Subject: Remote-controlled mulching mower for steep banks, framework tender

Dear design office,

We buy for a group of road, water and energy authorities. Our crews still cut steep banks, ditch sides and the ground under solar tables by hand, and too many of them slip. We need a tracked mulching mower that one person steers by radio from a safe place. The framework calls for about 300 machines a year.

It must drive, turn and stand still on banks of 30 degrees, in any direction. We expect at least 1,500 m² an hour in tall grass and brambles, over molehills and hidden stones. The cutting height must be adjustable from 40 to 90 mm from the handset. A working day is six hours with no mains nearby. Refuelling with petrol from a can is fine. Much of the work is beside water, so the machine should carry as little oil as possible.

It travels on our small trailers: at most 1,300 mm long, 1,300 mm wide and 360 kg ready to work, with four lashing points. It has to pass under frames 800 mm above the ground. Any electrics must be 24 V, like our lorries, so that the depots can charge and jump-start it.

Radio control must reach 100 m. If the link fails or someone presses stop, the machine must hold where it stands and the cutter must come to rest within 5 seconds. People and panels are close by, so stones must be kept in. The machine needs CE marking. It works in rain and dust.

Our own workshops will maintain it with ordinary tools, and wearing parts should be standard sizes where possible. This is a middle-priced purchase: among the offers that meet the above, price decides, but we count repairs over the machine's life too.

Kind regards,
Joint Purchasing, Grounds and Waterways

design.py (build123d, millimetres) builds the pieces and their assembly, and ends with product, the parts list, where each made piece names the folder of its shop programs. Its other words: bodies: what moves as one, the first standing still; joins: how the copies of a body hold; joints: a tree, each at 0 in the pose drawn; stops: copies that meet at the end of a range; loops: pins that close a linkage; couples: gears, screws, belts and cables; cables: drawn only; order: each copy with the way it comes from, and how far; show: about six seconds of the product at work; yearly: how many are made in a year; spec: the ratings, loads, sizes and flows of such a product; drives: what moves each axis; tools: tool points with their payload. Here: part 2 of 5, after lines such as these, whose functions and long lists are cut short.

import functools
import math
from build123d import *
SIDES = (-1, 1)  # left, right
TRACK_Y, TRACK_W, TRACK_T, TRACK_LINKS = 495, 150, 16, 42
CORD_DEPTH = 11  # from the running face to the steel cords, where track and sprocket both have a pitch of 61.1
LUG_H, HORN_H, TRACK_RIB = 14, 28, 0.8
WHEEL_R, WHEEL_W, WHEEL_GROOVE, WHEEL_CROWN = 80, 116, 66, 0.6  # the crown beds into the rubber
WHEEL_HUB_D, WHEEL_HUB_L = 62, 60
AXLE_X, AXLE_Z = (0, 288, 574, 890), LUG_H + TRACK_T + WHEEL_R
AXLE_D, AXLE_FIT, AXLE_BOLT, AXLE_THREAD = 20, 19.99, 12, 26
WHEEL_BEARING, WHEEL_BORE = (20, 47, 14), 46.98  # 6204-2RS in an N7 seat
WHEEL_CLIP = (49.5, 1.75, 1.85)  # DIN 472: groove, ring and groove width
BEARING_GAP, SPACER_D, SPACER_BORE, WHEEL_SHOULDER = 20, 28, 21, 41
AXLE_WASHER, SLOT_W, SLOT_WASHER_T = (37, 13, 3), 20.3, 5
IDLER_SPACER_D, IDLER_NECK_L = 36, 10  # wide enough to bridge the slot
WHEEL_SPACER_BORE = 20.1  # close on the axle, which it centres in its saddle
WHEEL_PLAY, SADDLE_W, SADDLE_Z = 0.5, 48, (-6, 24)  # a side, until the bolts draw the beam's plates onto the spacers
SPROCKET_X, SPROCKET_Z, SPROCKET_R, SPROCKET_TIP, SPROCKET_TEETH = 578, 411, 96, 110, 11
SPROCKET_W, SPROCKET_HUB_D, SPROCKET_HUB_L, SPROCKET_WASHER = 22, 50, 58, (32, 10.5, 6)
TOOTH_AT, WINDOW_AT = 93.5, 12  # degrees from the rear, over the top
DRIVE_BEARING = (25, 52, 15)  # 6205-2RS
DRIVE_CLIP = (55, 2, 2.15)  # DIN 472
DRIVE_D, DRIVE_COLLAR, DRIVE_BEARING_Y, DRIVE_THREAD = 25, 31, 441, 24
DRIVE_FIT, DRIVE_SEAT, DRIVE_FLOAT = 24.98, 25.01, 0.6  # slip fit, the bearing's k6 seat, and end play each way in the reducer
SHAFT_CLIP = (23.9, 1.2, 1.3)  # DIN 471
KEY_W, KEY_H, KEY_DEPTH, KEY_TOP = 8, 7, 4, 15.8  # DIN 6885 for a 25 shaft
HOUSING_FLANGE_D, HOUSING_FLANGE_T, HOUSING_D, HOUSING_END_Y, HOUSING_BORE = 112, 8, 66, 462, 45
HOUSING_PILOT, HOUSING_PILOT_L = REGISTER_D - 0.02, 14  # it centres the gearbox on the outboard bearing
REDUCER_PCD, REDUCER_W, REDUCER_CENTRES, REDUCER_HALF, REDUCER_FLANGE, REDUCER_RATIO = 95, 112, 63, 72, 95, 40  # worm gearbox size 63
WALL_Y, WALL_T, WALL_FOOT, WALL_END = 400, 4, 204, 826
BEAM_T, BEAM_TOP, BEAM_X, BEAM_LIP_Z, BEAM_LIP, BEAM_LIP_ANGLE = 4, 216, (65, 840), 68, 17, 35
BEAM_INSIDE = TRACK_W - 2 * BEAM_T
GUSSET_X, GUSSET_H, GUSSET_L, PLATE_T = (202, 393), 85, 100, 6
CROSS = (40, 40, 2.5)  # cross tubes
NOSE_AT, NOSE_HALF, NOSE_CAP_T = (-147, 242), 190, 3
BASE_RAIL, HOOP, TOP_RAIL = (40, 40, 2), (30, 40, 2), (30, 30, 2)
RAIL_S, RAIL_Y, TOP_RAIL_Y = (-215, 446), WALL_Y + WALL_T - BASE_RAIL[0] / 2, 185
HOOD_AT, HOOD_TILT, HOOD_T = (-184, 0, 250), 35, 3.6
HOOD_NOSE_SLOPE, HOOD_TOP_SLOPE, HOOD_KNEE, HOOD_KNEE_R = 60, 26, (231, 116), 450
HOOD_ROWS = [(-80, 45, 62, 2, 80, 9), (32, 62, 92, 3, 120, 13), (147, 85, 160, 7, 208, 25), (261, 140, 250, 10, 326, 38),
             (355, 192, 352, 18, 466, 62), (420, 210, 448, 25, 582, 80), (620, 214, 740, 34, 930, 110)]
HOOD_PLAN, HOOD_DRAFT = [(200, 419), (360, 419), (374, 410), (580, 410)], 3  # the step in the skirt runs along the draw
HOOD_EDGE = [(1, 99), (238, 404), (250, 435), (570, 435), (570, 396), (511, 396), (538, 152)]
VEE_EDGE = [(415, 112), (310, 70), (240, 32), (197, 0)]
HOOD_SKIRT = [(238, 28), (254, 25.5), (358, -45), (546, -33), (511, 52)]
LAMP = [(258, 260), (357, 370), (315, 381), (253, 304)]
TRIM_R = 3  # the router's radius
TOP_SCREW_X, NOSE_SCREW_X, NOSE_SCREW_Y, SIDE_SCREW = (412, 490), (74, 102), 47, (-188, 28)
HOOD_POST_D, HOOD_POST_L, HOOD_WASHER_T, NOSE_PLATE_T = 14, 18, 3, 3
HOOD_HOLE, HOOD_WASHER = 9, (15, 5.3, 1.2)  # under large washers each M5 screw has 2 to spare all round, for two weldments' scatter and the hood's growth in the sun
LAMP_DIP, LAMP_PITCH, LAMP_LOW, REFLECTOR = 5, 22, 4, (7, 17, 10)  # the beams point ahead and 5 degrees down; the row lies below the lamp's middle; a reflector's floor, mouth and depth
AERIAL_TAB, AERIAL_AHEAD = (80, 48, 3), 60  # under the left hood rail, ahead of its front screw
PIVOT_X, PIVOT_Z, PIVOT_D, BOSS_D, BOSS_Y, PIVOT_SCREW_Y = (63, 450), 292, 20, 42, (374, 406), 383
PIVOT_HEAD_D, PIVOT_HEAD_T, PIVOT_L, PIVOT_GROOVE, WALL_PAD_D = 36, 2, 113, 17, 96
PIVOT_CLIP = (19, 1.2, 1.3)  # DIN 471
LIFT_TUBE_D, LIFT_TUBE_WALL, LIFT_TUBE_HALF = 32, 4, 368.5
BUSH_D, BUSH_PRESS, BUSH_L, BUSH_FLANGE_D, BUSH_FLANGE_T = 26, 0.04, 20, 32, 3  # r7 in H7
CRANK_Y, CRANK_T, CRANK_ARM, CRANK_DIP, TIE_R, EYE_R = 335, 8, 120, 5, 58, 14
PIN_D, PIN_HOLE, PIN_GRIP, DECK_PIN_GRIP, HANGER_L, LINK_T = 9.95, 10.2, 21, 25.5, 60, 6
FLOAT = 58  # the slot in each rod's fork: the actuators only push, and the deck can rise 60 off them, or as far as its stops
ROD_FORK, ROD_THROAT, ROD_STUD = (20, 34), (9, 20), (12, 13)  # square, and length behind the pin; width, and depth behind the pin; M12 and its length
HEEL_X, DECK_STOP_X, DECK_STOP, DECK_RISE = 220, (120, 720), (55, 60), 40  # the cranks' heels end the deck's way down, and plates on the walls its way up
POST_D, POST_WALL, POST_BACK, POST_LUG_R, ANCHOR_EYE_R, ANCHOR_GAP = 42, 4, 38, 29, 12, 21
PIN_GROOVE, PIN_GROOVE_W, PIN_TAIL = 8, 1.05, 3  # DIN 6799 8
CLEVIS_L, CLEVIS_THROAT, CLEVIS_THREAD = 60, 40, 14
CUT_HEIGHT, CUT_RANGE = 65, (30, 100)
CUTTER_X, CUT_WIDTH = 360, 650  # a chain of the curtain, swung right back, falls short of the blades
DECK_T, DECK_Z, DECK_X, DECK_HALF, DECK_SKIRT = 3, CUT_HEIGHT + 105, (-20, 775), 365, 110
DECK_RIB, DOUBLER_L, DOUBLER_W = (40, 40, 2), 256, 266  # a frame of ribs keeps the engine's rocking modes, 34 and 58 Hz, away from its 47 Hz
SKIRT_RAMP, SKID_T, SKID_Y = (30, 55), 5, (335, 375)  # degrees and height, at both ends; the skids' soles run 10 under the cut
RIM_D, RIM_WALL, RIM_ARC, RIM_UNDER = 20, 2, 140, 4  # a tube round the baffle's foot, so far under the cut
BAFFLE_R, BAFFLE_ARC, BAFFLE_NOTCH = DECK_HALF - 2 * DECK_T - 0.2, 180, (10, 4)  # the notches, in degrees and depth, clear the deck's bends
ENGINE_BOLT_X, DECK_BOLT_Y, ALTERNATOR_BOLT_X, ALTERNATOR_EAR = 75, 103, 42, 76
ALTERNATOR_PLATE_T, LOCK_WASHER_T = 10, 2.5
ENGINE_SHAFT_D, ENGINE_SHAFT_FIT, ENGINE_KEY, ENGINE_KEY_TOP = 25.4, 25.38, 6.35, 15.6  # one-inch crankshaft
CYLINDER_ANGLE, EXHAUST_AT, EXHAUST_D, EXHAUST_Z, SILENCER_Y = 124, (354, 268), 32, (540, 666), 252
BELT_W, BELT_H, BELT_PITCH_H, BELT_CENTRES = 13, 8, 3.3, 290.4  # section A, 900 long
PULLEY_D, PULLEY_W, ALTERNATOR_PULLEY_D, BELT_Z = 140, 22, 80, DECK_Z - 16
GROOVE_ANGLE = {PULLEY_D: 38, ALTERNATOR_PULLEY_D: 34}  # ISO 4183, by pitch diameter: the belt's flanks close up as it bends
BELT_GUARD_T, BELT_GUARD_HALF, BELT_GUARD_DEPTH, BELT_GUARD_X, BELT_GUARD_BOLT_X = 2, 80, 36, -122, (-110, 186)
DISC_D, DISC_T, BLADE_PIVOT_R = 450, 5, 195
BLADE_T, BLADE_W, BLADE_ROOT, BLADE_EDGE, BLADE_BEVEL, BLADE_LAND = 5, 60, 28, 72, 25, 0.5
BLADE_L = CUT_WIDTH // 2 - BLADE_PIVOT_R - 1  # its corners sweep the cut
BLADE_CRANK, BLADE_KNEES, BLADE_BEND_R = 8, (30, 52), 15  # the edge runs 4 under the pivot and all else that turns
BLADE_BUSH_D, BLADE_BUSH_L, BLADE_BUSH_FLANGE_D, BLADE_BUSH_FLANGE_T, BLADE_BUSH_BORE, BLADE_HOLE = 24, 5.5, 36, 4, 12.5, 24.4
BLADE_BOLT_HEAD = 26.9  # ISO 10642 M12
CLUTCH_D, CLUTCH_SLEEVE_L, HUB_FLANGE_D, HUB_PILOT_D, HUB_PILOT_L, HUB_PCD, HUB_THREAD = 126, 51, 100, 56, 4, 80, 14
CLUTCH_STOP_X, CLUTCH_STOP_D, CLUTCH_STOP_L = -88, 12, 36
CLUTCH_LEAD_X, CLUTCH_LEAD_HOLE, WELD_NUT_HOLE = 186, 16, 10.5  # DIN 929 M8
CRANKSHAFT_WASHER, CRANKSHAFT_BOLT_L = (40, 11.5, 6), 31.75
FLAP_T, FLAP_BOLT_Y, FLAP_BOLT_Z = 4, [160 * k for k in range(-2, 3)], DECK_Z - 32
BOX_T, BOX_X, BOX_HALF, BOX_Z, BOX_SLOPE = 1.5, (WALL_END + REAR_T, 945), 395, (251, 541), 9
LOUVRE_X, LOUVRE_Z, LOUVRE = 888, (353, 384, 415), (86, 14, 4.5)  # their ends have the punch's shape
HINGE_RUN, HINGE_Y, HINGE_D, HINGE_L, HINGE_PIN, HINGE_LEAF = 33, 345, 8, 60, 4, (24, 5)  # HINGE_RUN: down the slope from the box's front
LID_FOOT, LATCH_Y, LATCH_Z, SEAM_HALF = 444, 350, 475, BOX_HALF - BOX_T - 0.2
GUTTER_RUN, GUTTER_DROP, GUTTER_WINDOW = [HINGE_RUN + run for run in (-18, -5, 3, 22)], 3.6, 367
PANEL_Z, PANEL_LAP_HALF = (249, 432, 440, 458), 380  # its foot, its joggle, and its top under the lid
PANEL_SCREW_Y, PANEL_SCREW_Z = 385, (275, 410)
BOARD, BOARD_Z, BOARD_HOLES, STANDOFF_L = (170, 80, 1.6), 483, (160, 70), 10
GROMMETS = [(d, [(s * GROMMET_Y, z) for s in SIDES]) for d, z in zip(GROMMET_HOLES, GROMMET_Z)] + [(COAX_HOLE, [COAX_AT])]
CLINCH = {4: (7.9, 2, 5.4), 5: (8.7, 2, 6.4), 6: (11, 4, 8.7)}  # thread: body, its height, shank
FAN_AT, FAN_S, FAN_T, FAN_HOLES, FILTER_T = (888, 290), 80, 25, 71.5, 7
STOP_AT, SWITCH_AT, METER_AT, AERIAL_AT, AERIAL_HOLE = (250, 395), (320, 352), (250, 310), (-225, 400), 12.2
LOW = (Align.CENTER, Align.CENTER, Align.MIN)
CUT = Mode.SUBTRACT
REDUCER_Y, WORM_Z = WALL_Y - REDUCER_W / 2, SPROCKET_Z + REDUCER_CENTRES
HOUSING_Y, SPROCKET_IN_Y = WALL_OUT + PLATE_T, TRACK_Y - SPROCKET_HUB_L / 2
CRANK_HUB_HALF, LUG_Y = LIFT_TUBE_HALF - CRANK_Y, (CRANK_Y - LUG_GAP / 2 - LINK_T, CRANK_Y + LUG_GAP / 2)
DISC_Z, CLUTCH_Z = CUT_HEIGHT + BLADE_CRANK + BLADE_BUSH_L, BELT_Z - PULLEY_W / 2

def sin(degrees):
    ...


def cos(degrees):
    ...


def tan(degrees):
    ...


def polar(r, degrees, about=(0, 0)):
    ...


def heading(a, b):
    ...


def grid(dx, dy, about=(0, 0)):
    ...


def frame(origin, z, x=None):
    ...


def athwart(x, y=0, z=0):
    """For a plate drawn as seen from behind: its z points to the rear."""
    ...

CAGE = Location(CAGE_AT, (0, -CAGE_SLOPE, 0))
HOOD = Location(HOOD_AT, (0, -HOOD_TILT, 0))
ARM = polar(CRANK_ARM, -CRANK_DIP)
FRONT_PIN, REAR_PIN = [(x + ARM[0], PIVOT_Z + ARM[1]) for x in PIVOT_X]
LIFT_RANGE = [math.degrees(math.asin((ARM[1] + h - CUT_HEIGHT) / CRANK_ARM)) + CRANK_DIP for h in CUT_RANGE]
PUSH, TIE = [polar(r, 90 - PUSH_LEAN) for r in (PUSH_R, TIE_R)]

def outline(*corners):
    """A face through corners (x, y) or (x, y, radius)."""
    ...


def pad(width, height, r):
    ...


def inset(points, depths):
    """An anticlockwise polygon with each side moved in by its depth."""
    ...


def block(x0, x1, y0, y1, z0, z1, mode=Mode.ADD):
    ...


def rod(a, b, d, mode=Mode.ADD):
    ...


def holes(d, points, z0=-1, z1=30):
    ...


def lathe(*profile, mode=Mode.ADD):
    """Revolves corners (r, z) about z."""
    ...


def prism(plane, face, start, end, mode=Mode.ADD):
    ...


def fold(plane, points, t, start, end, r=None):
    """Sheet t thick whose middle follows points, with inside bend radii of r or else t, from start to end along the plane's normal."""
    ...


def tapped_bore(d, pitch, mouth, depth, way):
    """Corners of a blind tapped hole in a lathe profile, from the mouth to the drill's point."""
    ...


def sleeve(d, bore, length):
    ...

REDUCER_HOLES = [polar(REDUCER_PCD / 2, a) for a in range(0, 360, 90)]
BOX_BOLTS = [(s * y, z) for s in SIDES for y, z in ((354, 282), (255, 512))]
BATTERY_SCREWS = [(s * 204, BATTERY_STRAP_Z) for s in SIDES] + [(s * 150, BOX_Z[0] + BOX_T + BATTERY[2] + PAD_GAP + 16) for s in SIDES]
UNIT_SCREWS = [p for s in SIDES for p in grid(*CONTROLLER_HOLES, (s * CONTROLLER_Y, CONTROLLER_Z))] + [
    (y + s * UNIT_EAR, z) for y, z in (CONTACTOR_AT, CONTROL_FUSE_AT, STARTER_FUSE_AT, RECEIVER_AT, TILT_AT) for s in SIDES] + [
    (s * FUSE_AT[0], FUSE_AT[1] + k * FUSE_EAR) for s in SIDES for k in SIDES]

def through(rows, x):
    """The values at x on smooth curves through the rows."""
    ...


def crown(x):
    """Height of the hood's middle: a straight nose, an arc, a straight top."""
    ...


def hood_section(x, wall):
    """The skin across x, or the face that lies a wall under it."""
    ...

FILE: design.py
def hood_loft(*walls):
    """Between two walls it is the sheet; under one wall, the tool that the sheet is formed on."""
    sections = []
    for x in range(-24, 585, 8):
        edges, left, right = zip(*[hood_section(x, wall) for wall in walls])
        ends = (left, right) if len(walls) > 1 else (left + right,)
        sections.append(Wire(sum(edges, []) + [Edge.make_line(*end) for end in ends]))
    return Solid.make_loft(sections)


def on_hood(x, y, under=0):
    """A place on the crown, or so far under it, with its z square to it; in the hood's own coordinates."""
    return Location((x, y, crown(x)), (0, -heading((x - 1, crown(x - 1)), (x + 1, crown(x + 1))), 0)) * Pos(0, 0, -under)


TOP_SCREWS = [(x, s * TOP_RAIL_Y) for s in SIDES for x in TOP_SCREW_X]
NOSE_SCREWS = [(x, s * NOSE_SCREW_Y) for s in SIDES for x in NOSE_SCREW_X]
SIDE_SCREW_AT = (HOOD.inverse() * CAGE * Pos(SIDE_SCREW[0], 0, SIDE_SCREW[1])).position
SKIRT_Y = HOOD_PLAN[-1][1] - SIDE_SCREW_AT.Z * tan(HOOD_DRAFT)
SKIRT_RISE = HOOD_WASHER[0] / 2 * tan(HOOD_DRAFT)  # at a washer's edge
POST_FOOT = HOOD_T + HOOD_WASHER_T + HOOD_POST_L
FRONT_AERIAL = HOOD * on_hood(TOP_SCREW_X[0], -TOP_RAIL_Y, POST_FOOT + TOP_RAIL[0]) * Pos(-AERIAL_AHEAD, 0, 0)


def hood_plan():
    corners = [(*p, 8) if k in (0, 6) else p for k, p in enumerate(HOOD_EDGE)] + [(*p, 150) for p in VEE_EDGE[:-1]]
    return outline(*[(c[0], -c[1], *c[2:]) for c in corners], (*VEE_EDGE[-1], TRIM_R + 0.5), *corners[::-1])


def lamp_opening(side, gap=0):
    corners = inset(LAMP, [gap] * len(LAMP))
    return outline(*[(x, side * y, TRIM_R + 0.5 - gap) for x, y in corners])


def skirt_scrap():
    """What is routed off each skirt, in side view."""
    front, knee, foot, tail, top = HOOD_SKIRT
    return outline((front[0], -80), (600, -80), (600, 90), (top[0], 90), top, (*tail, 6), (*foot, 6), knee, front)


SKIRT_IN = HOOD_EDGE[5][1]  # the side cuts reach in to here


@functools.cache
def make_hood():
    with BuildPart() as hood:
        add(hood_loft(0, HOOD_T))
        prism(Plane.XY, hood_plan(), -60, 120, Mode.INTERSECT)
        for side in SIDES:
            prism(Plane.XY, lamp_opening(side), 0, 120, CUT)
            prism(Plane.XZ, skirt_scrap(), *sorted((side * SKIRT_IN, side * 450)), CUT)
            rod(SIDE_SCREW_AT + (0, side * 400, 0), SIDE_SCREW_AT + (0, side * 420, 0), HOOD_HOLE, CUT)
        with Locations(*[on_hood(*p) for p in TOP_SCREWS + NOSE_SCREWS]):
            Cylinder(HOOD_HOLE / 2, 12, mode=CUT)
    return hood.part


def make_hood_post():
    with BuildPart() as post:
        lathe((2.5, 0), (HOOD_POST_D / 2, 0), (HOOD_POST_D / 2, HOOD_POST_L - 0.5), (HOOD_POST_D / 2 - 0.5, HOOD_POST_L), (2.5, HOOD_POST_L))  # M5
    return post.part


def make_nose_plate():
    """Lies on the nose tube and carries the four front posts; the origin is on the tube's axis."""
    top = (HOOD * on_hood(NOSE_SCREW_X[1], 0, POST_FOOT + NOSE_PLATE_T / 2) * Pos(18, 0, 0)).position - Vector(NOSE_AT[0], 0, NOSE_AT[1])
    off = CROSS[0] / 2 + NOSE_PLATE_T / 2
    run = (top.Z * cos(45) - top.X * sin(45) - off) / sin(HOOD_NOSE_SLOPE - 45)
    with BuildPart() as plate:
        fold(Plane.XZ, [polar(-8, 45, polar(off, 135)), polar(-run, HOOD_NOSE_SLOPE, (top.X, top.Z)), (top.X, top.Z)], NOSE_PLATE_T, -NOSE_SCREW_Y - 18, NOSE_SCREW_Y + 18)
    return plate.part


def make_aerial_tab():
    """Holds the front aerial under the plastic hood, ahead of all that is steel and as high."""
    long, wide, t = AERIAL_TAB
    with BuildPart() as tab:
        prism(Plane.XY, Pos((long - wide) / 2, 0) * pad(long, wide, 8), -t, 0)
        holes(AERIAL_HOLE, [(0, 0)], -t)
    return tab.part


def lamp_plane(side):
    """The facet of the hood in which a headlight lies."""
    def at(x, y):
        _, y1, d1, y2, d2 = through(HOOD_ROWS, x)
        return Vector(x, side * y, crown(x) - d1 - 5 - (d2 - d1 - 5) * (y - y1 - 8) / (y2 - y1 - 8))
    a, b, c, d = [at(*p) for p in LAMP]
    return Plane((a + b + c + d) / 4, x_dir=b + c - a - d, z_dir=(c - a).cross(d - b) * side)


def lamp_slice(side, top, bottom):
    prism(Plane.XY, lamp_opening(side, 0.15), 0, 120)
    prism(lamp_plane(side), Face.make_rect(300, 300), bottom, top, Mode.INTERSECT)


def headlight(side):
    """Chromed body with four LEDs, whose reflectors are stepped along the sloping facet; it is bonded into its opening."""
    facet, aim, (floor, mouth, deep) = lamp_plane(side), Vector(-cos(HOOD_TILT - LAMP_DIP), 0, sin(HOOD_TILT - LAMP_DIP)), REFLECTOR
    with BuildPart() as lamp:
        lamp_slice(side, -1, -26)
        with Locations(*[frame(facet.from_local_coords((LAMP_PITCH * (k - 1.5), LAMP_LOW * side, -1)) - aim * 2 * deep, aim) for k in range(4)]):
            Cone(floor / 2, mouth / 2, deep, align=LOW, mode=CUT)
            with Locations((0, 0, deep)):
                Cylinder(mouth / 2, 3 * deep, align=LOW, mode=CUT)
            Cylinder(2.5, 2, align=LOW)
    return lamp.part


def lens(side):
    with BuildPart() as glass:
        lamp_slice(side, 1, -1)
    return glass.part


# ---------------------------------------------------------------- running gear

def track_circles(depth):
    """Centre and radius of the three wheels that shape the track, anticlockwise in side view, so far out from its running face."""
    return [((AXLE_X[0], AXLE_Z), WHEEL_R + depth), ((AXLE_X[3], AXLE_Z), WHEEL_R + depth), ((SPROCKET_X, SPROCKET_Z), SPROCKET_R + depth)]


def track_line(depth):
    circles = track_circles(depth)
    pairs = list(zip(circles, circles[1:] + circles[:1]))
    normals = [heading(a, b) - math.degrees(math.acos((r - s) / math.dist(a, b))) for (a, r), (b, s) in pairs]
    edges = []
    for k, ((a, r), (b, s)) in enumerate(pairs):
        turn = (normals[(k + 1) % 3] - normals[k]) % 360
        edges += [Edge.make_line(polar(r, normals[k], a), polar(s, normals[k], b)), Edge.make_three_point_arc(*[polar(s, normals[k] + f * turn, b) for f in (0, 0.5, 1)])]
    return edges


def track_places(shift):
    """A place on the running face for each link, shift pitches from the sprocket's top tooth: x along the track, z outward."""
    edges = track_line(CORD_DEPTH)
    length = sum(e.length for e in edges)
    wrap = heading((SPROCKET_X, SPROCKET_Z), tuple(edges[3] @ 0))
    tooth = sum(e.length for e in edges[:3]) + math.radians(TOOTH_AT - wrap) * (SPROCKET_R + CORD_DEPTH)
    for k in range(TRACK_LINKS):
        s, n = (tooth + (k + shift) * length / TRACK_LINKS) % length, 0
        while s > edges[n].length:
            s, n = s - edges[n].length, n + 1
        way = edges[n] % (s / edges[n].length)
        yield frame(edges[n] @ (s / edges[n].length), (way.Y, -way.X, 0), way) * Pos(0, 0, -CORD_DEPTH)


def tapered(base, top, z0, z1):
    return Solid.make_loft([Wire.make_polygon([(x, y, z) for x, y in points]) for points, z in ((base, z0), (top, z1))], ruled=True)


def track_rib(foot, head):
    """A moulded rib of three-cornered section from foot to head, on a face that looks along y."""
    out = math.copysign(TRACK_RIB, foot[1])
    return tapered(*[[(x - 2 * TRACK_RIB, y - out), (x, y + out), (x + 2 * TRACK_RIB, y - out)] for x, y, _ in (foot, head)], foot[2], head[2])


def make_track():
    """Drawn in side view, centred on z = 0."""
    lug = [(-18, 72), (-18, 42), (1, 14), (18, 16), (18, 28), (6, 29), (-8, 49), (-8, 72)]
    root = inset(lug, [-7, -6, -4, -4, -5, -6, -7, -2.5])
    horn = [(-14, 14), (14, 14), (14, 30), (-14, 30)], [(-7, 17), (7, 17), (7, 23), (-7, 23)]
    pocket = [(-15, -12), (15, -12), (15, 12), (-15, 12)], [(-11, -11), (11, -11), (11, 11), (-11, 11)]
    with BuildPart() as track:
        extrude(Face(Wire(track_line(TRACK_T)), [Wire(track_line(0))]), TRACK_W / 2, both=True)
        parts = []
        for side, shift in ((-1, 0.3), (1, 0.8)):
            tread = tapered(*[[(x, side * y) for x, y in p] for p in (root, lug)], TRACK_T - 5, TRACK_T + LUG_H + 0.5)
            tread += [track_rib((-13 + 7.5 * k, side * 74, TRACK_T - 4), (-13 + 3.3 * k, side * 72, TRACK_T + LUG_H - 1)) for k in (-1, 0, 1)]
            guide = tapered(*[[(x, side * y) for x, y in p] for p in horn], 2, -HORN_H)
            marks = [track_rib((x, side * TRACK_W / 2, 2), (x, side * TRACK_W / 2, 9.5)) for x in (-8, 0, 8)]  # on the edge, over each steel core
            parts += [place * tread for place in track_places(shift)] + [place * part for place in track_places(0.5) for part in (guide, *marks)]
        add(parts)
        extrude(Face(Wire(track_line(TRACK_T + LUG_H))), TRACK_W, both=True, mode=Mode.INTERSECT)
        add([place * tapered(*pocket, -3, TRACK_T - 1.2) for place in track_places(0)], mode=CUT)  # the sprocket's teeth enter here
    return track.part


WHEEL_SEAT = BEARING_GAP / 2 + WHEEL_BEARING[2]
WHEEL_HALF = [(WHEEL_HUB_D / 2 - 1, WHEEL_HUB_L / 2, 2), (WHEEL_HUB_D / 2 + 1, 24, 3), (72, 42, 12), (74.5, WHEEL_W / 2, 1.5), (WHEEL_R, WHEEL_W / 2, 1.5),
              (WHEEL_R + WHEEL_CROWN, WHEEL_GROOVE / 2, 2), (52, 25.5, 30), (WHEEL_HUB_D / 2, 16, 6)]


def wheel_casting():
    with BuildPart() as wheel:
        lathe((0, WHEEL_HUB_L / 2), *WHEEL_HALF, *[(r, -z, f) for r, z, f in WHEEL_HALF[::-1]], (0, -WHEEL_HUB_L / 2))
    return wheel.part


def bearing_bore(mouth, seat, floor, clip, d, through):
    """Corners of a bearing seat with a lead-in and a circlip groove, from the mouth down to the floor and on to the bore that goes through."""
    r = d / 2
    return [(r + 0.8, mouth), (r, mouth - 0.8), (r, seat + clip[2]), (clip[0] / 2, seat + clip[2]), (clip[0] / 2, seat), (r, seat), (r, floor), (through / 2, floor)]


def make_wheel():
    end = WHEEL_HUB_L / 2
    with BuildPart() as wheel:
        add(wheel_casting())
        lathe((0, end), *bearing_bore(end, WHEEL_SEAT, -WHEEL_SEAT, WHEEL_CLIP, WHEEL_BORE, WHEEL_SHOULDER), (WHEEL_SHOULDER / 2, -end), (0, -end), mode=CUT)
    return wheel.part


SPACER_L = BEAM_INSIDE / 2 - WHEEL_PLAY - WHEEL_SEAT
AXLE_L = 2 * (WHEEL_SEAT + SPACER_L) - 0.5  # the bolts clamp the spacers and inner rings, not the axle


def make_axle():
    r, end = AXLE_FIT / 2, AXLE_L / 2
    with BuildPart() as axle:
        lathe(*tapped_bore(AXLE_BOLT, 1.75, -end, AXLE_THREAD, 1)[::-1], (r - 1, -end), (r, 1 - end), (r, end - 1), (r - 1, end), *tapped_bore(AXLE_BOLT, 1.75, end, AXLE_THREAD, -1))
    return axle.part


def make_wheel_spacer():
    bore, r = WHEEL_SPACER_BORE / 2, SPACER_D / 2
    with BuildPart() as spacer:
        lathe((bore, 0), (r, 0), (r, SPACER_L - 1), (r - 1, SPACER_L), (bore + 0.5, SPACER_L), (bore, SPACER_L - 0.5))
    return spacer.part


def make_idler_spacer():
    bore, neck, r = SPACER_BORE / 2, SPACER_D / 2, IDLER_SPACER_D / 2
    with BuildPart() as spacer:
        lathe((bore, 0), (neck, 0), (neck, IDLER_NECK_L), (r, IDLER_NECK_L + r - neck), (r, SPACER_L - 2), (r - 2, SPACER_L), (bore, SPACER_L))  # the chamfer leads it between the plates
    return spacer.part


SLOT_BOSS_L, SLOT_WASHER_BORE = BEAM_T - 0.3, AXLE_BOLT + 0.5


def make_slot_washer():
    """Its boss guides the rear axle's bolt along the slot."""
    bore, boss, r = SLOT_WASHER_BORE / 2, AXLE_D / 2, AXLE_WASHER[0] / 2
    with BuildPart() as washer:
        lathe((bore, -SLOT_BOSS_L), (boss - 0.5, -SLOT_BOSS_L), (boss, 0.5 - SLOT_BOSS_L), (boss, 0), (r, 0), (r, SLOT_WASHER_T), (bore, SLOT_WASHER_T))
    return washer.part


def make_bearing_spacer():
    return sleeve(SPACER_D, SPACER_BORE, BEARING_GAP)


def keyway(width, top, z0, z1):
    block(0, top, -width / 2, width / 2, z0, z1, CUT)


def sprocket_casting(stock=0):
    """Drafted both ways from its middle; stock is what the hub's faces have for machining."""
    w, hub = SPROCKET_W / 2, SPROCKET_HUB_L / 2 + stock
    half = [(SPROCKET_HUB_D / 2 - 1, hub), (SPROCKET_HUB_D / 2 + 1, 6, 3), (78, 6, 3), (81, w, 1.5), (SPROCKET_R - 1, w, 1.5)]
    tooth = [(SPROCKET_R - 6, -13), (SPROCKET_TIP, -6), (SPROCKET_TIP, 6), (SPROCKET_R - 6, 13)]
    window = [(30, -9, 7), (66, -40, 11), (73, 0, 60), (66, 40, 11), (30, 9, 7)]
    wider = [(*p, c[2] + 0.3) for p, c in zip(inset([c[:2] for c in window], [-0.3] * 5), window)]
    with BuildPart() as sprocket:
        lathe((0, hub), *half, (SPROCKET_R, 0), *[(c[0], -c[1], *c[2:]) for c in half[::-1]], (0, -hub))
        for way in SIDES:
            with PolarLocations(0, SPROCKET_TEETH, TOOTH_AT):
                add(tapered(tooth, inset(tooth, [0.6] * 4), 0, way * (w - 2)))
            with PolarLocations(0, 4, WINDOW_AT):
                add(Solid.make_loft([outline(*window).outer_wire(), Pos(0, 0, way * 8) * outline(*wider).outer_wire()], ruled=True), mode=CUT)
    return sprocket.part


def make_sprocket():
    with BuildPart() as sprocket:
        add(sprocket_casting())
        Cylinder(DRIVE_D / 2, SPROCKET_HUB_L, mode=CUT)
        Box(2 * KEY_TOP, KEY_W, SPROCKET_HUB_L, mode=CUT)  # two keyways
    return sprocket.part


SHAFT_CLIP_Y, COLLAR_Y = WALL_Y - REDUCER_W - DRIVE_FLOAT, WALL_Y + DRIVE_FLOAT
DRIVE_ENDS = (SHAFT_CLIP_Y - 6, SPROCKET_IN_Y + SPROCKET_HUB_L - 1)
DRIVE_KEYS = ((REDUCER_Y, 90, (1,)), (TRACK_Y - 0.5, 50, (1, -1)))  # middle, length and sides; the sprocket's pair bears 49 MPa at 115 N m, if one key takes two thirds


def make_drive_shaft():
    """z is the distance from the machine's middle. The outboard bearing alone locates it."""
    r, collar, (inner, outer), groove = DRIVE_FIT / 2, DRIVE_COLLAR / 2, DRIVE_ENDS, SHAFT_CLIP_Y - SHAFT_CLIP[2]
    seat, seat_end = DRIVE_SEAT / 2, DRIVE_BEARING_Y + DRIVE_BEARING[2]
    with BuildPart() as shaft:
        lathe((0, inner), (r - 1, inner), (r, inner + 1), (r, groove), (SHAFT_CLIP[0] / 2, groove), (SHAFT_CLIP[0] / 2, SHAFT_CLIP_Y), (r, SHAFT_CLIP_Y),
              (r, COLLAR_Y), (collar, COLLAR_Y), (collar, DRIVE_BEARING_Y), (seat, DRIVE_BEARING_Y), (seat, seat_end), (r, seat_end + 1),
              (r, outer - 1), (r - 1, outer), *tapped_bore(10, 1.5, outer, DRIVE_THREAD, -1))
        for at, length, ways in DRIVE_KEYS:
            with BuildSketch(*[Plane((way * (DRIVE_D / 2 - KEY_DEPTH), 0, at), (0, 0, 1), (way, 0, 0)) for way in ways]):
                SlotOverall(length, KEY_W)
            extrude(amount=KEY_H, mode=CUT)
    return shaft.part


def make_bearing_housing():
    """The origin is on the flange's seat."""
    end, floor, r = HOUSING_END_Y - HOUSING_Y, DRIVE_BEARING_Y - HOUSING_Y, HOUSING_D / 2
    with BuildPart() as housing:
        lathe((HOUSING_BORE / 2, -HOUSING_PILOT_L), (HOUSING_PILOT / 2 - 1, -HOUSING_PILOT_L), (HOUSING_PILOT / 2, 1 - HOUSING_PILOT_L),
              (HOUSING_PILOT / 2, 0), (HOUSING_FLANGE_D / 2, 0), (HOUSING_FLANGE_D / 2, HOUSING_FLANGE_T),
              (r, HOUSING_FLANGE_T, 3), (r, end - 1), (r - 1, end), *bearing_bore(end, floor + DRIVE_BEARING[2], floor, DRIVE_CLIP, DRIVE_BEARING[1], HOUSING_BORE))
        holes(9, REDUCER_HOLES)
    return housing.part


SPROCKET_SPACER = (33, DRIVE_D + 1, SPROCKET_IN_Y - DRIVE_BEARING_Y - DRIVE_BEARING[2])


def make_sprocket_washer():
    return sleeve(*SPROCKET_WASHER)


def make_sprocket_spacer():
    return sleeve(*SPROCKET_SPACER)


# ---------------------------------------------------------------- lift

BOSS_L, BOSS_BORE = BOSS_Y[1] - BOSS_Y[0], PIVOT_D


def make_pivot_boss():
    """z runs outward from its inner end."""
    with BuildPart() as boss:
        lathe((BOSS_BORE / 2, 0), (BOSS_D / 2 - 1, 0), (BOSS_D / 2, 1), (BOSS_D / 2, BOSS_L - 1), (BOSS_D / 2 - 1, BOSS_L), (BOSS_BORE / 2 + 0.8, BOSS_L), (BOSS_BORE / 2, BOSS_L - 0.8))
        rod((0, 0, PIVOT_SCREW_Y - BOSS_Y[0]), (BOSS_D, 0, PIVOT_SCREW_Y - BOSS_Y[0]), 8, CUT)  # M8
    return boss.part


PIVOT_FIT, PIVOT_GROOVE_Z, PIVOT_GROOVE_W = PIVOT_D - 0.05, PIVOT_SCREW_Y - BOSS_Y[1], 9


PIVOT_CLIP_Z = CRANK_Y - CRANK_HUB_HALF - BUSH_FLANGE_T - 0.3 - BOSS_Y[1]


def make_pivot_pin():
    """The set screw enters the wide groove; at the rear pivots a circlip sits in the narrow one."""
    r, g, w, c = PIVOT_FIT / 2, PIVOT_GROOVE / 2, PIVOT_GROOVE_W / 2, PIVOT_CLIP[0] / 2
    with BuildPart() as pin:
        lathe((0, -PIVOT_L), (r - 1, -PIVOT_L), (r, 1 - PIVOT_L), (r, PIVOT_CLIP_Z - PIVOT_CLIP[2]), (c, PIVOT_CLIP_Z - PIVOT_CLIP[2]), (c, PIVOT_CLIP_Z), (r, PIVOT_CLIP_Z),
              (r, PIVOT_GROOVE_Z - w), (g, PIVOT_GROOVE_Z - w), (g, PIVOT_GROOVE_Z + w), (r, PIVOT_GROOVE_Z + w), (r, 0),
              (PIVOT_HEAD_D / 2, 0), (PIVOT_HEAD_D / 2, PIVOT_HEAD_T), (0, PIVOT_HEAD_T))
    return pin.part


def make_wall_pad():
    """Spreads the moment of a pivot or an actuator's post into the wall."""
    return sleeve(WALL_PAD_D, BOSS_D + 0.4, PLATE_T)


BUSH_SEAT = BUSH_L - BUSH_FLANGE_T + 2


def bushed_tube(end):
    """The seats lie clear of the crank's weld."""
    r, seat = LIFT_TUBE_D / 2, BUSH_D / 2
    half = [(r - LIFT_TUBE_WALL, end - BUSH_SEAT), (seat, end - BUSH_SEAT), (seat, end - 0.5), (seat + 0.5, end), (r, end)]
    with BuildPart() as tube:
        lathe(*half, *[(x, -z) for x, z in half[::-1]])
    return tube.part


def make_lift_tube():
    return bushed_tube(LIFT_TUBE_HALF)


def make_crank_hub():
    """The engine stands between the rear pivots, so each rear crank has a hub of its own."""
    return bushed_tube(CRANK_HUB_HALF)


def crank(pushed):
    """A pushed one has an arm for the actuator, and a heel that lands on the deck's front rib at the lowest cut."""
    landing = (HEEL_X, RIB_TOP + EYE_R)
    heel = polar(math.dist(FRONT_PIN, landing), heading(FRONT_PIN, landing) - LIFT_RANGE[0], ARM)
    with BuildPart() as plate:
        with BuildSketch():
            Circle(LIFT_TUBE_D / 2 + 10)
            for a, b in [((0, 0), ARM)] + ([((0, 0), PUSH), (ARM, heel)] if pushed else [((0, 0), TIE)]):
                SlotCenterPoint(((a[0] + b[0]) / 2, (a[1] + b[1]) / 2), b, 2 * EYE_R)
            Polygon((0, 0), (ARM[0] * 0.7, ARM[1] * 0.7 + EYE_R - 1), (EYE_R, 36), align=None)
        extrude(amount=CRANK_T)
        holes(LIFT_TUBE_D + 0.4, [(0, 0)])
        holes(PIN_HOLE, [ARM, TIE] + [PUSH] * pushed)
    return plate.part


def make_front_crank():
    return crank(True)


def make_rear_crank():
    return crank(False)

def make_hanger_link():
    with BuildPart() as link:
        with BuildSketch():
            SlotCenterPoint((0, -HANGER_L / 2), (0, 0), 2 * EYE_R)
        extrude(amount=LINK_T)
        holes(PIN_HOLE, [(0, 0), (0, -HANGER_L)])
    return link.part


PIN_HEAD_D, PIN_HEAD_T = 16, 3
ANCHOR_GRIP, POST_Y = ANCHOR_GAP + 2 * LINK_T + 1, CRANK_Y - ANCHOR_GAP / 2 - LINK_T - 4


def clipped_pin(grip):
    """The head stands on z = 0; the shank ends in the groove for an E-clip."""
    r, g, head, end = PIN_D / 2, PIN_GROOVE / 2, PIN_HEAD_D / 2, -grip - PIN_GROOVE_W - PIN_TAIL
    with BuildPart() as pin:
        lathe((0, end), (r - 0.8, end), (r, end + 0.8), (r, end + PIN_TAIL), (g, end + PIN_TAIL), (g, -grip), (r, -grip), (r, 0), (head, 0), (head, PIN_HEAD_T), (0, PIN_HEAD_T))
    return pin.part


def make_link_pin():
    return clipped_pin(PIN_GRIP)


def make_deck_pin():
    """1 longer than the lugs or links that it holds."""
    return clipped_pin(DECK_PIN_GRIP)


def make_anchor_pin():
    """In double shear between the post's lugs: 125 MPa if one actuator alone holds the deck at 3 g."""
    return clipped_pin(ANCHOR_GRIP)


def make_actuator_post():
    return sleeve(POST_D, POST_D - 2 * POST_WALL, WALL_Y - POST_Y)


def make_post_lug():
    """The origin is the actuator's pin."""
    lean = math.degrees(math.asin((POST_LUG_R - ANCHOR_EYE_R) / POST_BACK))
    with BuildPart() as lug:
        with BuildSketch():
            with BuildLine():
                ThreePointArc(*[polar(ANCHOR_EYE_R, a) for a in (90 + lean, 180, 270 - lean)])
                ThreePointArc(*[polar(POST_LUG_R, a, (POST_BACK, 0)) for a in (270 - lean, 0, 90 + lean)])
                for a in (90 + lean, 270 - lean):
                    Line(polar(ANCHOR_EYE_R, a), polar(POST_LUG_R, a, (POST_BACK, 0)))
            make_face()
        extrude(amount=LINK_T)
        holes(PIN_HOLE, [(0, 0)])
        holes(POST_D + 0.4, [(POST_BACK, 0)])
    return lug.part


def make_rod_fork():
    """Screwed onto the actuator's rod; the origin is where the crank's pin lies in the slot's rear end, and z points ahead."""
    (square, back), (gap, depth) = ROD_FORK, ROD_THROAT
    with BuildPart() as fork:
        with BuildSketch(Plane.XZ):
            Rectangle(square, back, align=(Align.CENTER, Align.MAX))
            SlotCenterPoint((0, FLOAT / 2), (0, FLOAT), square)
            SlotCenterPoint((0, FLOAT / 2), (0, FLOAT), PIN_HOLE, mode=CUT)
        extrude(amount=square / 2, both=True)
        with BuildSketch(Plane.YZ):
            SlotCenterPoint((0, FLOAT), (0, gap / 2 - depth), gap)
        extrude(amount=square, both=True, mode=CUT)
        holes(ROD_STUD[0], [(0, 0)], -back, gap / 2 - depth)  # M12
    return fork.part


def make_deck_stop():
    """The deck floats up against four of these, and from there the machine rides on its skids."""
    reach, high = DECK_STOP
    with BuildPart() as stop:
        extrude(outline((0, 0), (reach, 0), (reach, 12), (8, high), (0, high)), PLATE_T)
    return stop.part


TIE_D, TIE_INSET, TIE_THREAD = 10, CLEVIS_L - CLEVIS_THREAD, 32
TIE_L = PIVOT_X[1] - PIVOT_X[0] - 2 * TIE_INSET


def make_tie_rod():
    with BuildPart() as tie:
        Cylinder(TIE_D / 2, TIE_L, align=LOW)  # M10 at both ends
    return tie.part


# ---------------------------------------------------------------- deck and cutter

ENGINE_BOLTS = grid(2 * ENGINE_BOLT_X, 2 * DECK_BOLT_Y)
ALTERNATOR_BOLTS = grid(2 * ALTERNATOR_BOLT_X, 2 * DECK_BOLT_Y, (BELT_CENTRES, 0))
BELT_GUARD_BOLTS = [(x, s * DECK_BOLT_Y) for x in BELT_GUARD_BOLT_X for s in SIDES]
SHAFT_HOLE = 70
DECK_RELIEF = 2 * DECK_T + 3
SKIRT_ENDS = ((DECK_X[0] - CUTTER_X + DECK_RELIEF, 1), (DECK_X[1] - CUTTER_X - DECK_RELIEF, -1))  # and the way from each to the middle
RAMP_L = SKIRT_RAMP[1] / tan(SKIRT_RAMP[0])


def make_deck():
    """The origin is on the cutter's axis, in the top face."""
    t, (front, rear) = DECK_T, [x - CUTTER_X for x in DECK_X]
    y, low = DECK_HALF - t / 2, -DECK_SKIRT
    with BuildPart() as deck:
        fold(Plane.YZ, [(-y, low), (-y, -t / 2), (y, -t / 2), (y, low)], t, front + DECK_RELIEF, rear - DECK_RELIEF)
        fold(Plane.XZ, [(front + t / 2, -28), (front + t / 2, -t / 2), (rear - t / 2, -t / 2), (rear - t / 2, -50)], t, DECK_RELIEF - DECK_HALF, DECK_HALF - DECK_RELIEF)
        for x, way in SKIRT_ENDS:
            prism(Plane.XZ, outline((x, low - 1), (0, low - 1), (0, low), (x + way * RAMP_L, low, SKID_T), (x, low + SKIRT_RAMP[1])), -DECK_HALF, DECK_HALF, CUT)
        holes(SHAFT_HOLE, [(0, 0)], -4)
        holes(11, ENGINE_BOLTS, -4)
        holes(WELD_NUT_HOLE, ALTERNATOR_BOLTS + BELT_GUARD_BOLTS, -4)
        holes(CLUTCH_STOP_D + 0.3, [(CLUTCH_STOP_X, 0)], -4)
        holes(CLUTCH_LEAD_HOLE, [(CLUTCH_LEAD_X, 0)], -4)
        with BuildSketch():
            with Locations((BELT_CENTRES, 0)):
                SlotCenterToCenter(24, ALTERNATOR_PULLEY_D + 14)
        extrude(amount=-t, mode=CUT)
        for y in FLAP_BOLT_Y:
            rod((rear - 5, y, FLAP_BOLT_Z - DECK_Z), (rear + 1, y, FLAP_BOLT_Z - DECK_Z), 6.6, CUT)
    return deck.part


def make_skid():
    """Welded under a skirt and up both its ramps; it lifts the deck over a bump before the baffle gets there."""
    off, (angle, high) = SKID_T / 2, SKIRT_RAMP
    front, rear = [[(x - way * off * sin(angle), high - DECK_SKIRT - off * cos(angle)), (x + way * (RAMP_L - off * tan(angle / 2)), -DECK_SKIRT - off)] for x, way in SKIRT_ENDS]
    with BuildPart() as skid:
        fold(Plane.XZ, front + rear[::-1], SKID_T, (SKID_Y[0] - SKID_Y[1]) / 2, (SKID_Y[1] - SKID_Y[0]) / 2)
    return skid.part


RIM_R, RIM_Z = BAFFLE_R + DECK_T + RIM_D / 2, CUT_HEIGHT - RIM_UNDER + RIM_D / 2
BAFFLE_H = DECK_Z - DECK_T - RIM_Z + RIM_D / 4


def make_baffle_rim():
    """Between the skids, what the blades have passed over meets this and no edge."""
    with BuildPart() as rim:
        with BuildSketch(Plane.XZ):
            with Locations((RIM_R, 0)):
                Circle(RIM_D / 2)
                Circle(RIM_D / 2 - RIM_WALL, mode=CUT)
        revolve(axis=Axis.Z, revolution_arc=RIM_ARC)
    return rim.part


def make_baffle():
    """Closes the cutter's rear half from skirt to skirt, down to its rim; the mulch leaves beneath it."""
    notch, depth = BAFFLE_NOTCH
    with BuildPart() as baffle:
        with BuildSketch(Plane.XZ):
            with Locations((BAFFLE_R + DECK_T / 2, 0)):
                Rectangle(DECK_T, BAFFLE_H)
        revolve(axis=Axis.Z, revolution_arc=BAFFLE_ARC)
        for start in (0, BAFFLE_ARC - notch):
            prism(Plane.XY, outline((0, 0), polar(2 * BAFFLE_R, start), polar(2 * BAFFLE_R, start + notch)), BAFFLE_H / 2 - depth, BAFFLE_H, CUT)
    return baffle.part


def make_clutch_stop():
    """Stands in the slot of the clutch's ear, and takes the braking torque."""
    r = CLUTCH_STOP_D / 2
    with BuildPart() as stop:
        lathe((0, 0), (r, 0), (r, CLUTCH_STOP_L - 1), (r - 1, CLUTCH_STOP_L), (0, CLUTCH_STOP_L))
    return stop.part


def make_engine_doubler():
    with BuildPart() as plate:
        with BuildSketch():
            RectangleRounded(DOUBLER_L, DOUBLER_W, 8)
        extrude(amount=PLATE_T)
        holes(SHAFT_HOLE, [(0, 0)])
        holes(11, ENGINE_BOLTS)
        holes(WELD_NUT_HOLE, BELT_GUARD_BOLTS[:2])
    return plate.part


RIB_IN, RIB_OUT, RIB_TOP = DOUBLER_L / 2, DOUBLER_L / 2 + DECK_RIB[0], DECK_Z + DECK_RIB[1]  # from the cutter's axis; from the ground


def deck_lug(pin, t, *foot):
    """The origin is its pin; foot: its lower corners from front to rear, in the side view of the machine."""
    with BuildPart() as lug:
        with BuildSketch():
            Circle(EYE_R)
            add(outline(*[(x - pin[0], z - pin[1]) for x, z in foot], (EYE_R, 0), (-EYE_R, 0)))
        extrude(amount=t)
        holes(PIN_HOLE, [(0, 0)])
    return lug.part


def make_front_lug():
    """Stands on the deck and on the front rib."""
    x = CUTTER_X - RIB_OUT
    return deck_lug(FRONT_PIN, LINK_T, (FRONT_PIN[0] - 32, DECK_Z), (x, DECK_Z), (x, RIB_TOP), (CUTTER_X - RIB_IN - 4, RIB_TOP))


def make_rear_lug():
    """Stands on the deck, against the rear rib."""
    x = CUTTER_X + RIB_OUT
    return deck_lug((REAR_PIN[0], REAR_PIN[1] - HANGER_L), CRANK_T, (x, RIB_TOP - 3), (x, DECK_Z), (REAR_PIN[0] + 32, DECK_Z))


def make_alternator_plate():
    with BuildPart() as plate:
        with BuildSketch():
            RectangleRounded(2 * ALTERNATOR_BOLT_X + 60, 2 * DECK_BOLT_Y + 34, 12)
            Circle(ALTERNATOR_PULLEY_D / 2 + 6, mode=CUT)
            with GridLocations(2 * ALTERNATOR_BOLT_X, 2 * DECK_BOLT_Y, 2, 2):
                SlotCenterToCenter(28, 9, mode=CUT)  # to tension the belt
        extrude(amount=ALTERNATOR_PLATE_T)
        holes(8, [(0, s * ALTERNATOR_EAR) for s in SIDES])  # M8
    return plate.part


def make_belt_guard():
    """Its end plate closes it in front and the baffle behind. It drops off over the clutch, and leaves engine and alternator bolted on."""
    t, y, low, edge, reach = BELT_GUARD_T, BELT_GUARD_HALF, -BELT_GUARD_DEPTH, DECK_BOLT_Y + 25, BAFFLE_R - 1.5
    corner = math.floor(math.sqrt(reach ** 2 - (y + 7) ** 2))
    with BuildPart() as guard:
        fold(Plane.YZ, [(-edge, -t / 2), (-y, -t / 2), (-y, low), (y, low), (y, -t / 2), (edge, -t / 2)], t, BELT_GUARD_X, reach + 1)
        with BuildSketch():
            with BuildLine():
                side = [(corner, y - 7), (corner, y + 7), (BELT_CENTRES + 20, y + 7), (BELT_CENTRES + 20, edge), (BELT_GUARD_X, edge)]
                Polyline(*side, *[(u, -v) for u, v in side[::-1]])
                ThreePointArc((corner, 7 - y), (reach, 0), side[0])
            make_face()
        extrude(amount=low - t, mode=Mode.INTERSECT)
        holes(CLUTCH_D + 3, [(0, 0)], low - 5)
        holes(26, ENGINE_BOLTS + ALTERNATOR_BOLTS[:2], -5)  # room for a socket, and for the weld nuts
        holes(9, BELT_GUARD_BOLTS, -5)
    return guard.part


def make_guard_end():
    y, low = BELT_GUARD_HALF + BELT_GUARD_T / 2, -BELT_GUARD_DEPTH - BELT_GUARD_T / 2
    with BuildPart() as end:
        extrude(outline((-y, 0), (-y, low, 2 * BELT_GUARD_T), (y, low, 2 * BELT_GUARD_T), (y, 0)), BELT_GUARD_T)
    return end.part


def belt_groove(d):
    """Corners of the groove for a section A belt on pitch diameter d, from below."""
    top, floor = d / 2 + BELT_PITCH_H, BELT_W / 2 - 12 * tan(GROOVE_ANGLE[d] / 2)
    return [(top, -BELT_W / 2), (top - 12, -floor), (top - 12, floor), (top, BELT_W / 2)]


def make_engine_pulley():
    r, top, w = ENGINE_SHAFT_D / 2, PULLEY_D / 2 + BELT_PITCH_H, PULLEY_W / 2
    with BuildPart() as pulley:
        lathe((r, -w), (top, -w), *belt_groove(PULLEY_D), (top, w), (r + 0.8, w), (r, w - 0.8))
        keyway(ENGINE_KEY, ENGINE_KEY_TOP, -w, w)
    return pulley.part


CLUTCH_H = CLUTCH_Z - DISC_Z - DISC_T
HUB_BOLTS = [polar(HUB_PCD / 2, a) for a in range(45, 360, 90)]


def make_crankshaft_washer():
    return sleeve(*CRANKSHAFT_WASHER)


def make_cutter_disc():
    with BuildPart() as disc:
        Cylinder(DISC_D / 2, DISC_T, align=LOW)
        holes(HUB_PILOT_D + 0.2, [(0, 0)])
        holes(11, HUB_BOLTS)
        holes(12.5, [(s * BLADE_PIVOT_R, 0) for s in SIDES])
        holes(90, [polar(135, a) for a in (45, 90, 135, 225, 270, 315)])
    return disc.part


def blade_blank():
    """The origin is under the pivot, in the plane of the cut."""
    z, half = BLADE_T / 2, BLADE_W / 2
    with BuildPart() as blank:
        fold(Plane.XZ, [(-BLADE_ROOT, z + BLADE_CRANK), (BLADE_KNEES[0], z + BLADE_CRANK), (BLADE_KNEES[1], z), (BLADE_L, z)], BLADE_T, -half, half, BLADE_BEND_R)
        prism(Plane.XY, outline((-BLADE_ROOT, -half, 24), (BLADE_L, -half), (BLADE_L, half), (-BLADE_ROOT, half, 24)), 0, BLADE_CRANK + BLADE_T, Mode.INTERSECT)
        holes(BLADE_HOLE, [(0, 0)])
    return blank.part


def make_blade():
    """Swings on its bush; the leading edge is ground."""
    y, run = -BLADE_W / 2, (BLADE_T + 1 - BLADE_LAND) / tan(BLADE_BEVEL)
    with BuildPart() as blade:
        add(blade_blank())
        prism(Plane.YZ, outline((y, BLADE_LAND), (y, BLADE_T + 1), (y + run, BLADE_T + 1)), BLADE_L - BLADE_EDGE, BLADE_L + 1, CUT)
    return blade.part


def make_blade_bush():
    """The bolt's head lies flush in it."""
    r, flange, bore, head, foot = BLADE_BUSH_D / 2, BLADE_BUSH_FLANGE_D / 2, BLADE_BUSH_BORE / 2, BLADE_BOLT_HEAD / 2, -BLADE_BUSH_FLANGE_T
    with BuildPart() as bush:
        lathe((bore, foot + head - bore), (head, foot), (flange, foot), (flange, 0), (r, 0), (r, BLADE_BUSH_L - 0.5), (r - 0.5, BLADE_BUSH_L), (bore, BLADE_BUSH_L))
    return bush.part


def flap_sheet(below, t):
    with BuildPart() as sheet:
        extrude(outline((-DECK_HALF + 10, -below, 4), (DECK_HALF - 10, -below, 4), (DECK_HALF - 10, 13, 4), (-DECK_HALF + 10, 13, 4)), t)
        holes(6.6, [(y, 0) for y in FLAP_BOLT_Y])
    return sheet.part


def make_rear_flap():
    return flap_sheet(FLAP_BOLT_Z - CUT_HEIGHT + 15, FLAP_T)


def make_flap_strip():
    return flap_sheet(13, DECK_T)


EXHAUST_WALL, EXHAUST_CUT, EXHAUST_L = 1.5, 8, EXHAUST_Z[1] - EXHAUST_Z[0]


def make_tail_pipe():
    with BuildPart() as pipe:
        add(sleeve(EXHAUST_D, EXHAUST_D - 2 * EXHAUST_WALL, EXHAUST_L + 10))
        with Locations(Location((0, 0, EXHAUST_L), (0, EXHAUST_CUT, 0))):
            Box(60, 60, 30, align=LOW, mode=CUT)
    return pipe.part


# ---------------------------------------------------------------- electrics box

BOX_DEPTH = BOX_X[1] - BOX_X[0]
BOARD_SCREWS = [(k * BOARD_HOLES[0] / 2, s * BOARD_HOLES[1] / 2) for k in (-1, 0, 1) for s in SIDES]
STANDOFFS = [(y, BOARD_Z + z) for y, z in BOARD_SCREWS]
FAN_SCREWS = grid(FAN_HOLES, FAN_HOLES, FAN_AT)
FAN_SLOTS = [(FAN_AT[0] + 9 * k, FAN_AT[1]) for k in range(-3, 4)]
FAN_SLOT = (56, 5)
SEAL_X, SEAL_Y = BOX_DEPTH - BOX_T - GUTTER_DROP, GUTTER_WINDOW + 1  # the face that the seals lie on; their inner edge


def roof_point(run, under):
    """In side view, from the box's front: so far down its sloping top."""
    return polar(-under, 90 - BOX_SLOPE, polar(run, -BOX_SLOPE, (0, BOX_Z[1])))


def roof_z(x, under):
    return BOX_Z[1] - x * tan(BOX_SLOPE) - under / cos(BOX_SLOPE)


@functools.cache
def box_shell():
    """The box before its louvres; x runs from its front. Floor and roof are seam-welded to the sides, and the reliefs welded shut."""
    t, end, y, gap = BOX_T, BOX_DEPTH - BOX_T, BOX_HALF - BOX_T / 2, 2 * BOX_T + 1
    with BuildPart() as box:
        fold(Plane.XY, [(end, -y), (t / 2, -y), (t / 2, y), (end, y)], t, BOX_Z[0], BOX_Z[1])
        prism(Plane.XZ, outline((-1, BOX_Z[0] + gap), (5, BOX_Z[0] + gap), (5, BOX_Z[0] + t), (end, BOX_Z[0] + t), (end, roof_z(end, t)),
                                (5, roof_z(5, t)), (5, BOX_Z[1] - gap - 1), (-1, BOX_Z[1] - gap - 1)), -400, 400, Mode.INTERSECT)
        fold(Plane.XZ, [(SEAL_X, BOX_Z[0] + t / 2), (t / 2, BOX_Z[0] + t / 2), (t / 2, roof_z(t / 2, t / 2)), roof_point(HINGE_RUN - 1, t / 2)], t, -BOX_HALF + gap, BOX_HALF - gap)
        block(5, SEAL_X, -SEAM_HALF, SEAM_HALF, BOX_Z[0], BOX_Z[0] + t)
        prism(Plane.XZ, outline(roof_point(5, 0), roof_point(5, t), roof_point(HINGE_RUN - 1, t), roof_point(HINGE_RUN - 1, 0)), -SEAM_HALF, SEAM_HALF)
        for d, places in ((9, BOX_BOLTS), *GROMMETS, (6.6, BATTERY_SCREWS), (4.5, UNIT_SCREWS), (4.2, STANDOFFS)):
            with Locations(*[athwart(t / 2, y, z) for y, z in places]):
                Cylinder(d / 2, t + 1, mode=CUT)
        holes(4.5, [(x - BOX_X[0], y) for x, y in FAN_SCREWS], BOX_Z[0] - 1, BOX_Z[0] + 3)
        with BuildSketch(Plane.XY.offset(BOX_Z[0])):
            with Locations(*[(x - BOX_X[0], y) for x, y in FAN_SLOTS]):
                SlotOverall(*FAN_SLOT, rotation=90)
        extrude(amount=t, mode=CUT)
    return box.part


def make_box():
    long, wide, high = LOUVRE
    base = [(-long / 2, -wide / 2), (long / 2, -wide / 2), (long / 2, wide / 2), (-long / 2, wide / 2)]
    def hood(z):
        brow = [(-long / 2 + high, -wide / 2, z + high), (long / 2 - high, -wide / 2, z + high)]
        p = [(x, y, z) for x, y in base]
        return Solid(Shell([Face(Wire.make_polygon(f)) for f in (p[::-1], [p[0], p[1], brow[1], brow[0]], [p[1], p[2], brow[1]], [p[2], p[3], brow[0], brow[1]], [p[3], p[0], brow[0]])]))
    with BuildPart() as box:
        add(box_shell())
        with Locations(*[frame((LOUVRE_X - BOX_X[0], s * BOX_HALF, z), (0, s, 0), (-s, 0, 0)) for s in SIDES for z in LOUVRE_Z]):
            add(hood(0))
            add(hood(-BOX_T), mode=CUT)
    return box.part


def make_lid():
    t = BOX_T
    with BuildPart() as lid:
        fold(Plane.XZ, [roof_point(HINGE_RUN + 1, t / 2), (BOX_DEPTH - t / 2, roof_z(BOX_DEPTH - t / 2, t / 2)), (BOX_DEPTH - t / 2, LID_FOOT)], t, -BOX_HALF + BOX_T + 0.5, BOX_HALF - BOX_T - 0.5)
        with BuildSketch(Plane.YZ.offset(BOX_DEPTH)):
            with Locations(*[(s * LATCH_Y, LATCH_Z) for s in SIDES]):
                Circle(9.6)
            with Locations((0, LATCH_Z)):
                Rectangle(2 * BOX_HALF, 16.2, mode=Mode.INTERSECT)  # the flats keep the latches from turning
        extrude(amount=-t, mode=CUT)
    return lid.part


PANEL_SCREWS = [(s * PANEL_SCREW_Y, z) for s in SIDES for z in PANEL_SCREW_Z]


def make_lid_gutter():
    """Seam-welded under the roof and to both sides. Rain from the lid's joints runs along it outside the seals, down its legs, and out behind the floor."""
    t, (start, knee, foot, end) = BOX_T, GUTTER_RUN
    x, under = SEAL_X - t / 2, 1.5 * t + GUTTER_DROP
    with BuildPart() as gutter:
        fold(Plane.XZ, [roof_point(start, 1.5 * t), roof_point(knee, 1.5 * t), roof_point(foot, under), (x, roof_z(x, under)), (x, BOX_Z[0] + t + 0.3)], t, -SEAM_HALF, SEAM_HALF)
        prism(Plane.XZ, outline(roof_point(end, 0), roof_point(end, 300), (BOX_DEPTH, 0), (BOX_DEPTH, BOX_Z[1])), -GUTTER_WINDOW, GUTTER_WINDOW, CUT)
        with Locations(*[athwart(x, y, z) for y, z in PANEL_SCREWS]):
            Cylinder(CLINCH[5][2] / 2, t + 1, mode=CUT)
    return gutter.part


PANEL_HOLES = [(22.3, STOP_AT), (22.3, SWITCH_AT), (29, METER_AT), (AERIAL_HOLE, AERIAL_AT)]


def make_rear_panel():
    """Its top is joggled in under the lid, like a shingle; its foot hangs below the floor and drips clear."""
    t, (foot, knee, lap, top), x = BOX_T, PANEL_Z, BOX_DEPTH - BOX_T / 2
    with BuildPart() as panel:
        fold(Plane.XZ, [(x, foot), (x, knee), (x - GUTTER_DROP, lap), (x - GUTTER_DROP, top)], t, -BOX_HALF, BOX_HALF)
        for s in SIDES:
            block(0, BOX_DEPTH, s * PANEL_LAP_HALF, s * BOX_HALF, knee - 3, top, CUT)
        for d, at in PANEL_HOLES + [(5.5, p) for p in PANEL_SCREWS]:
            with Locations(athwart(x, *at)):
                Cylinder(d / 2, t + 1, mode=CUT)
    return panel.part


CLAMP_T = 2
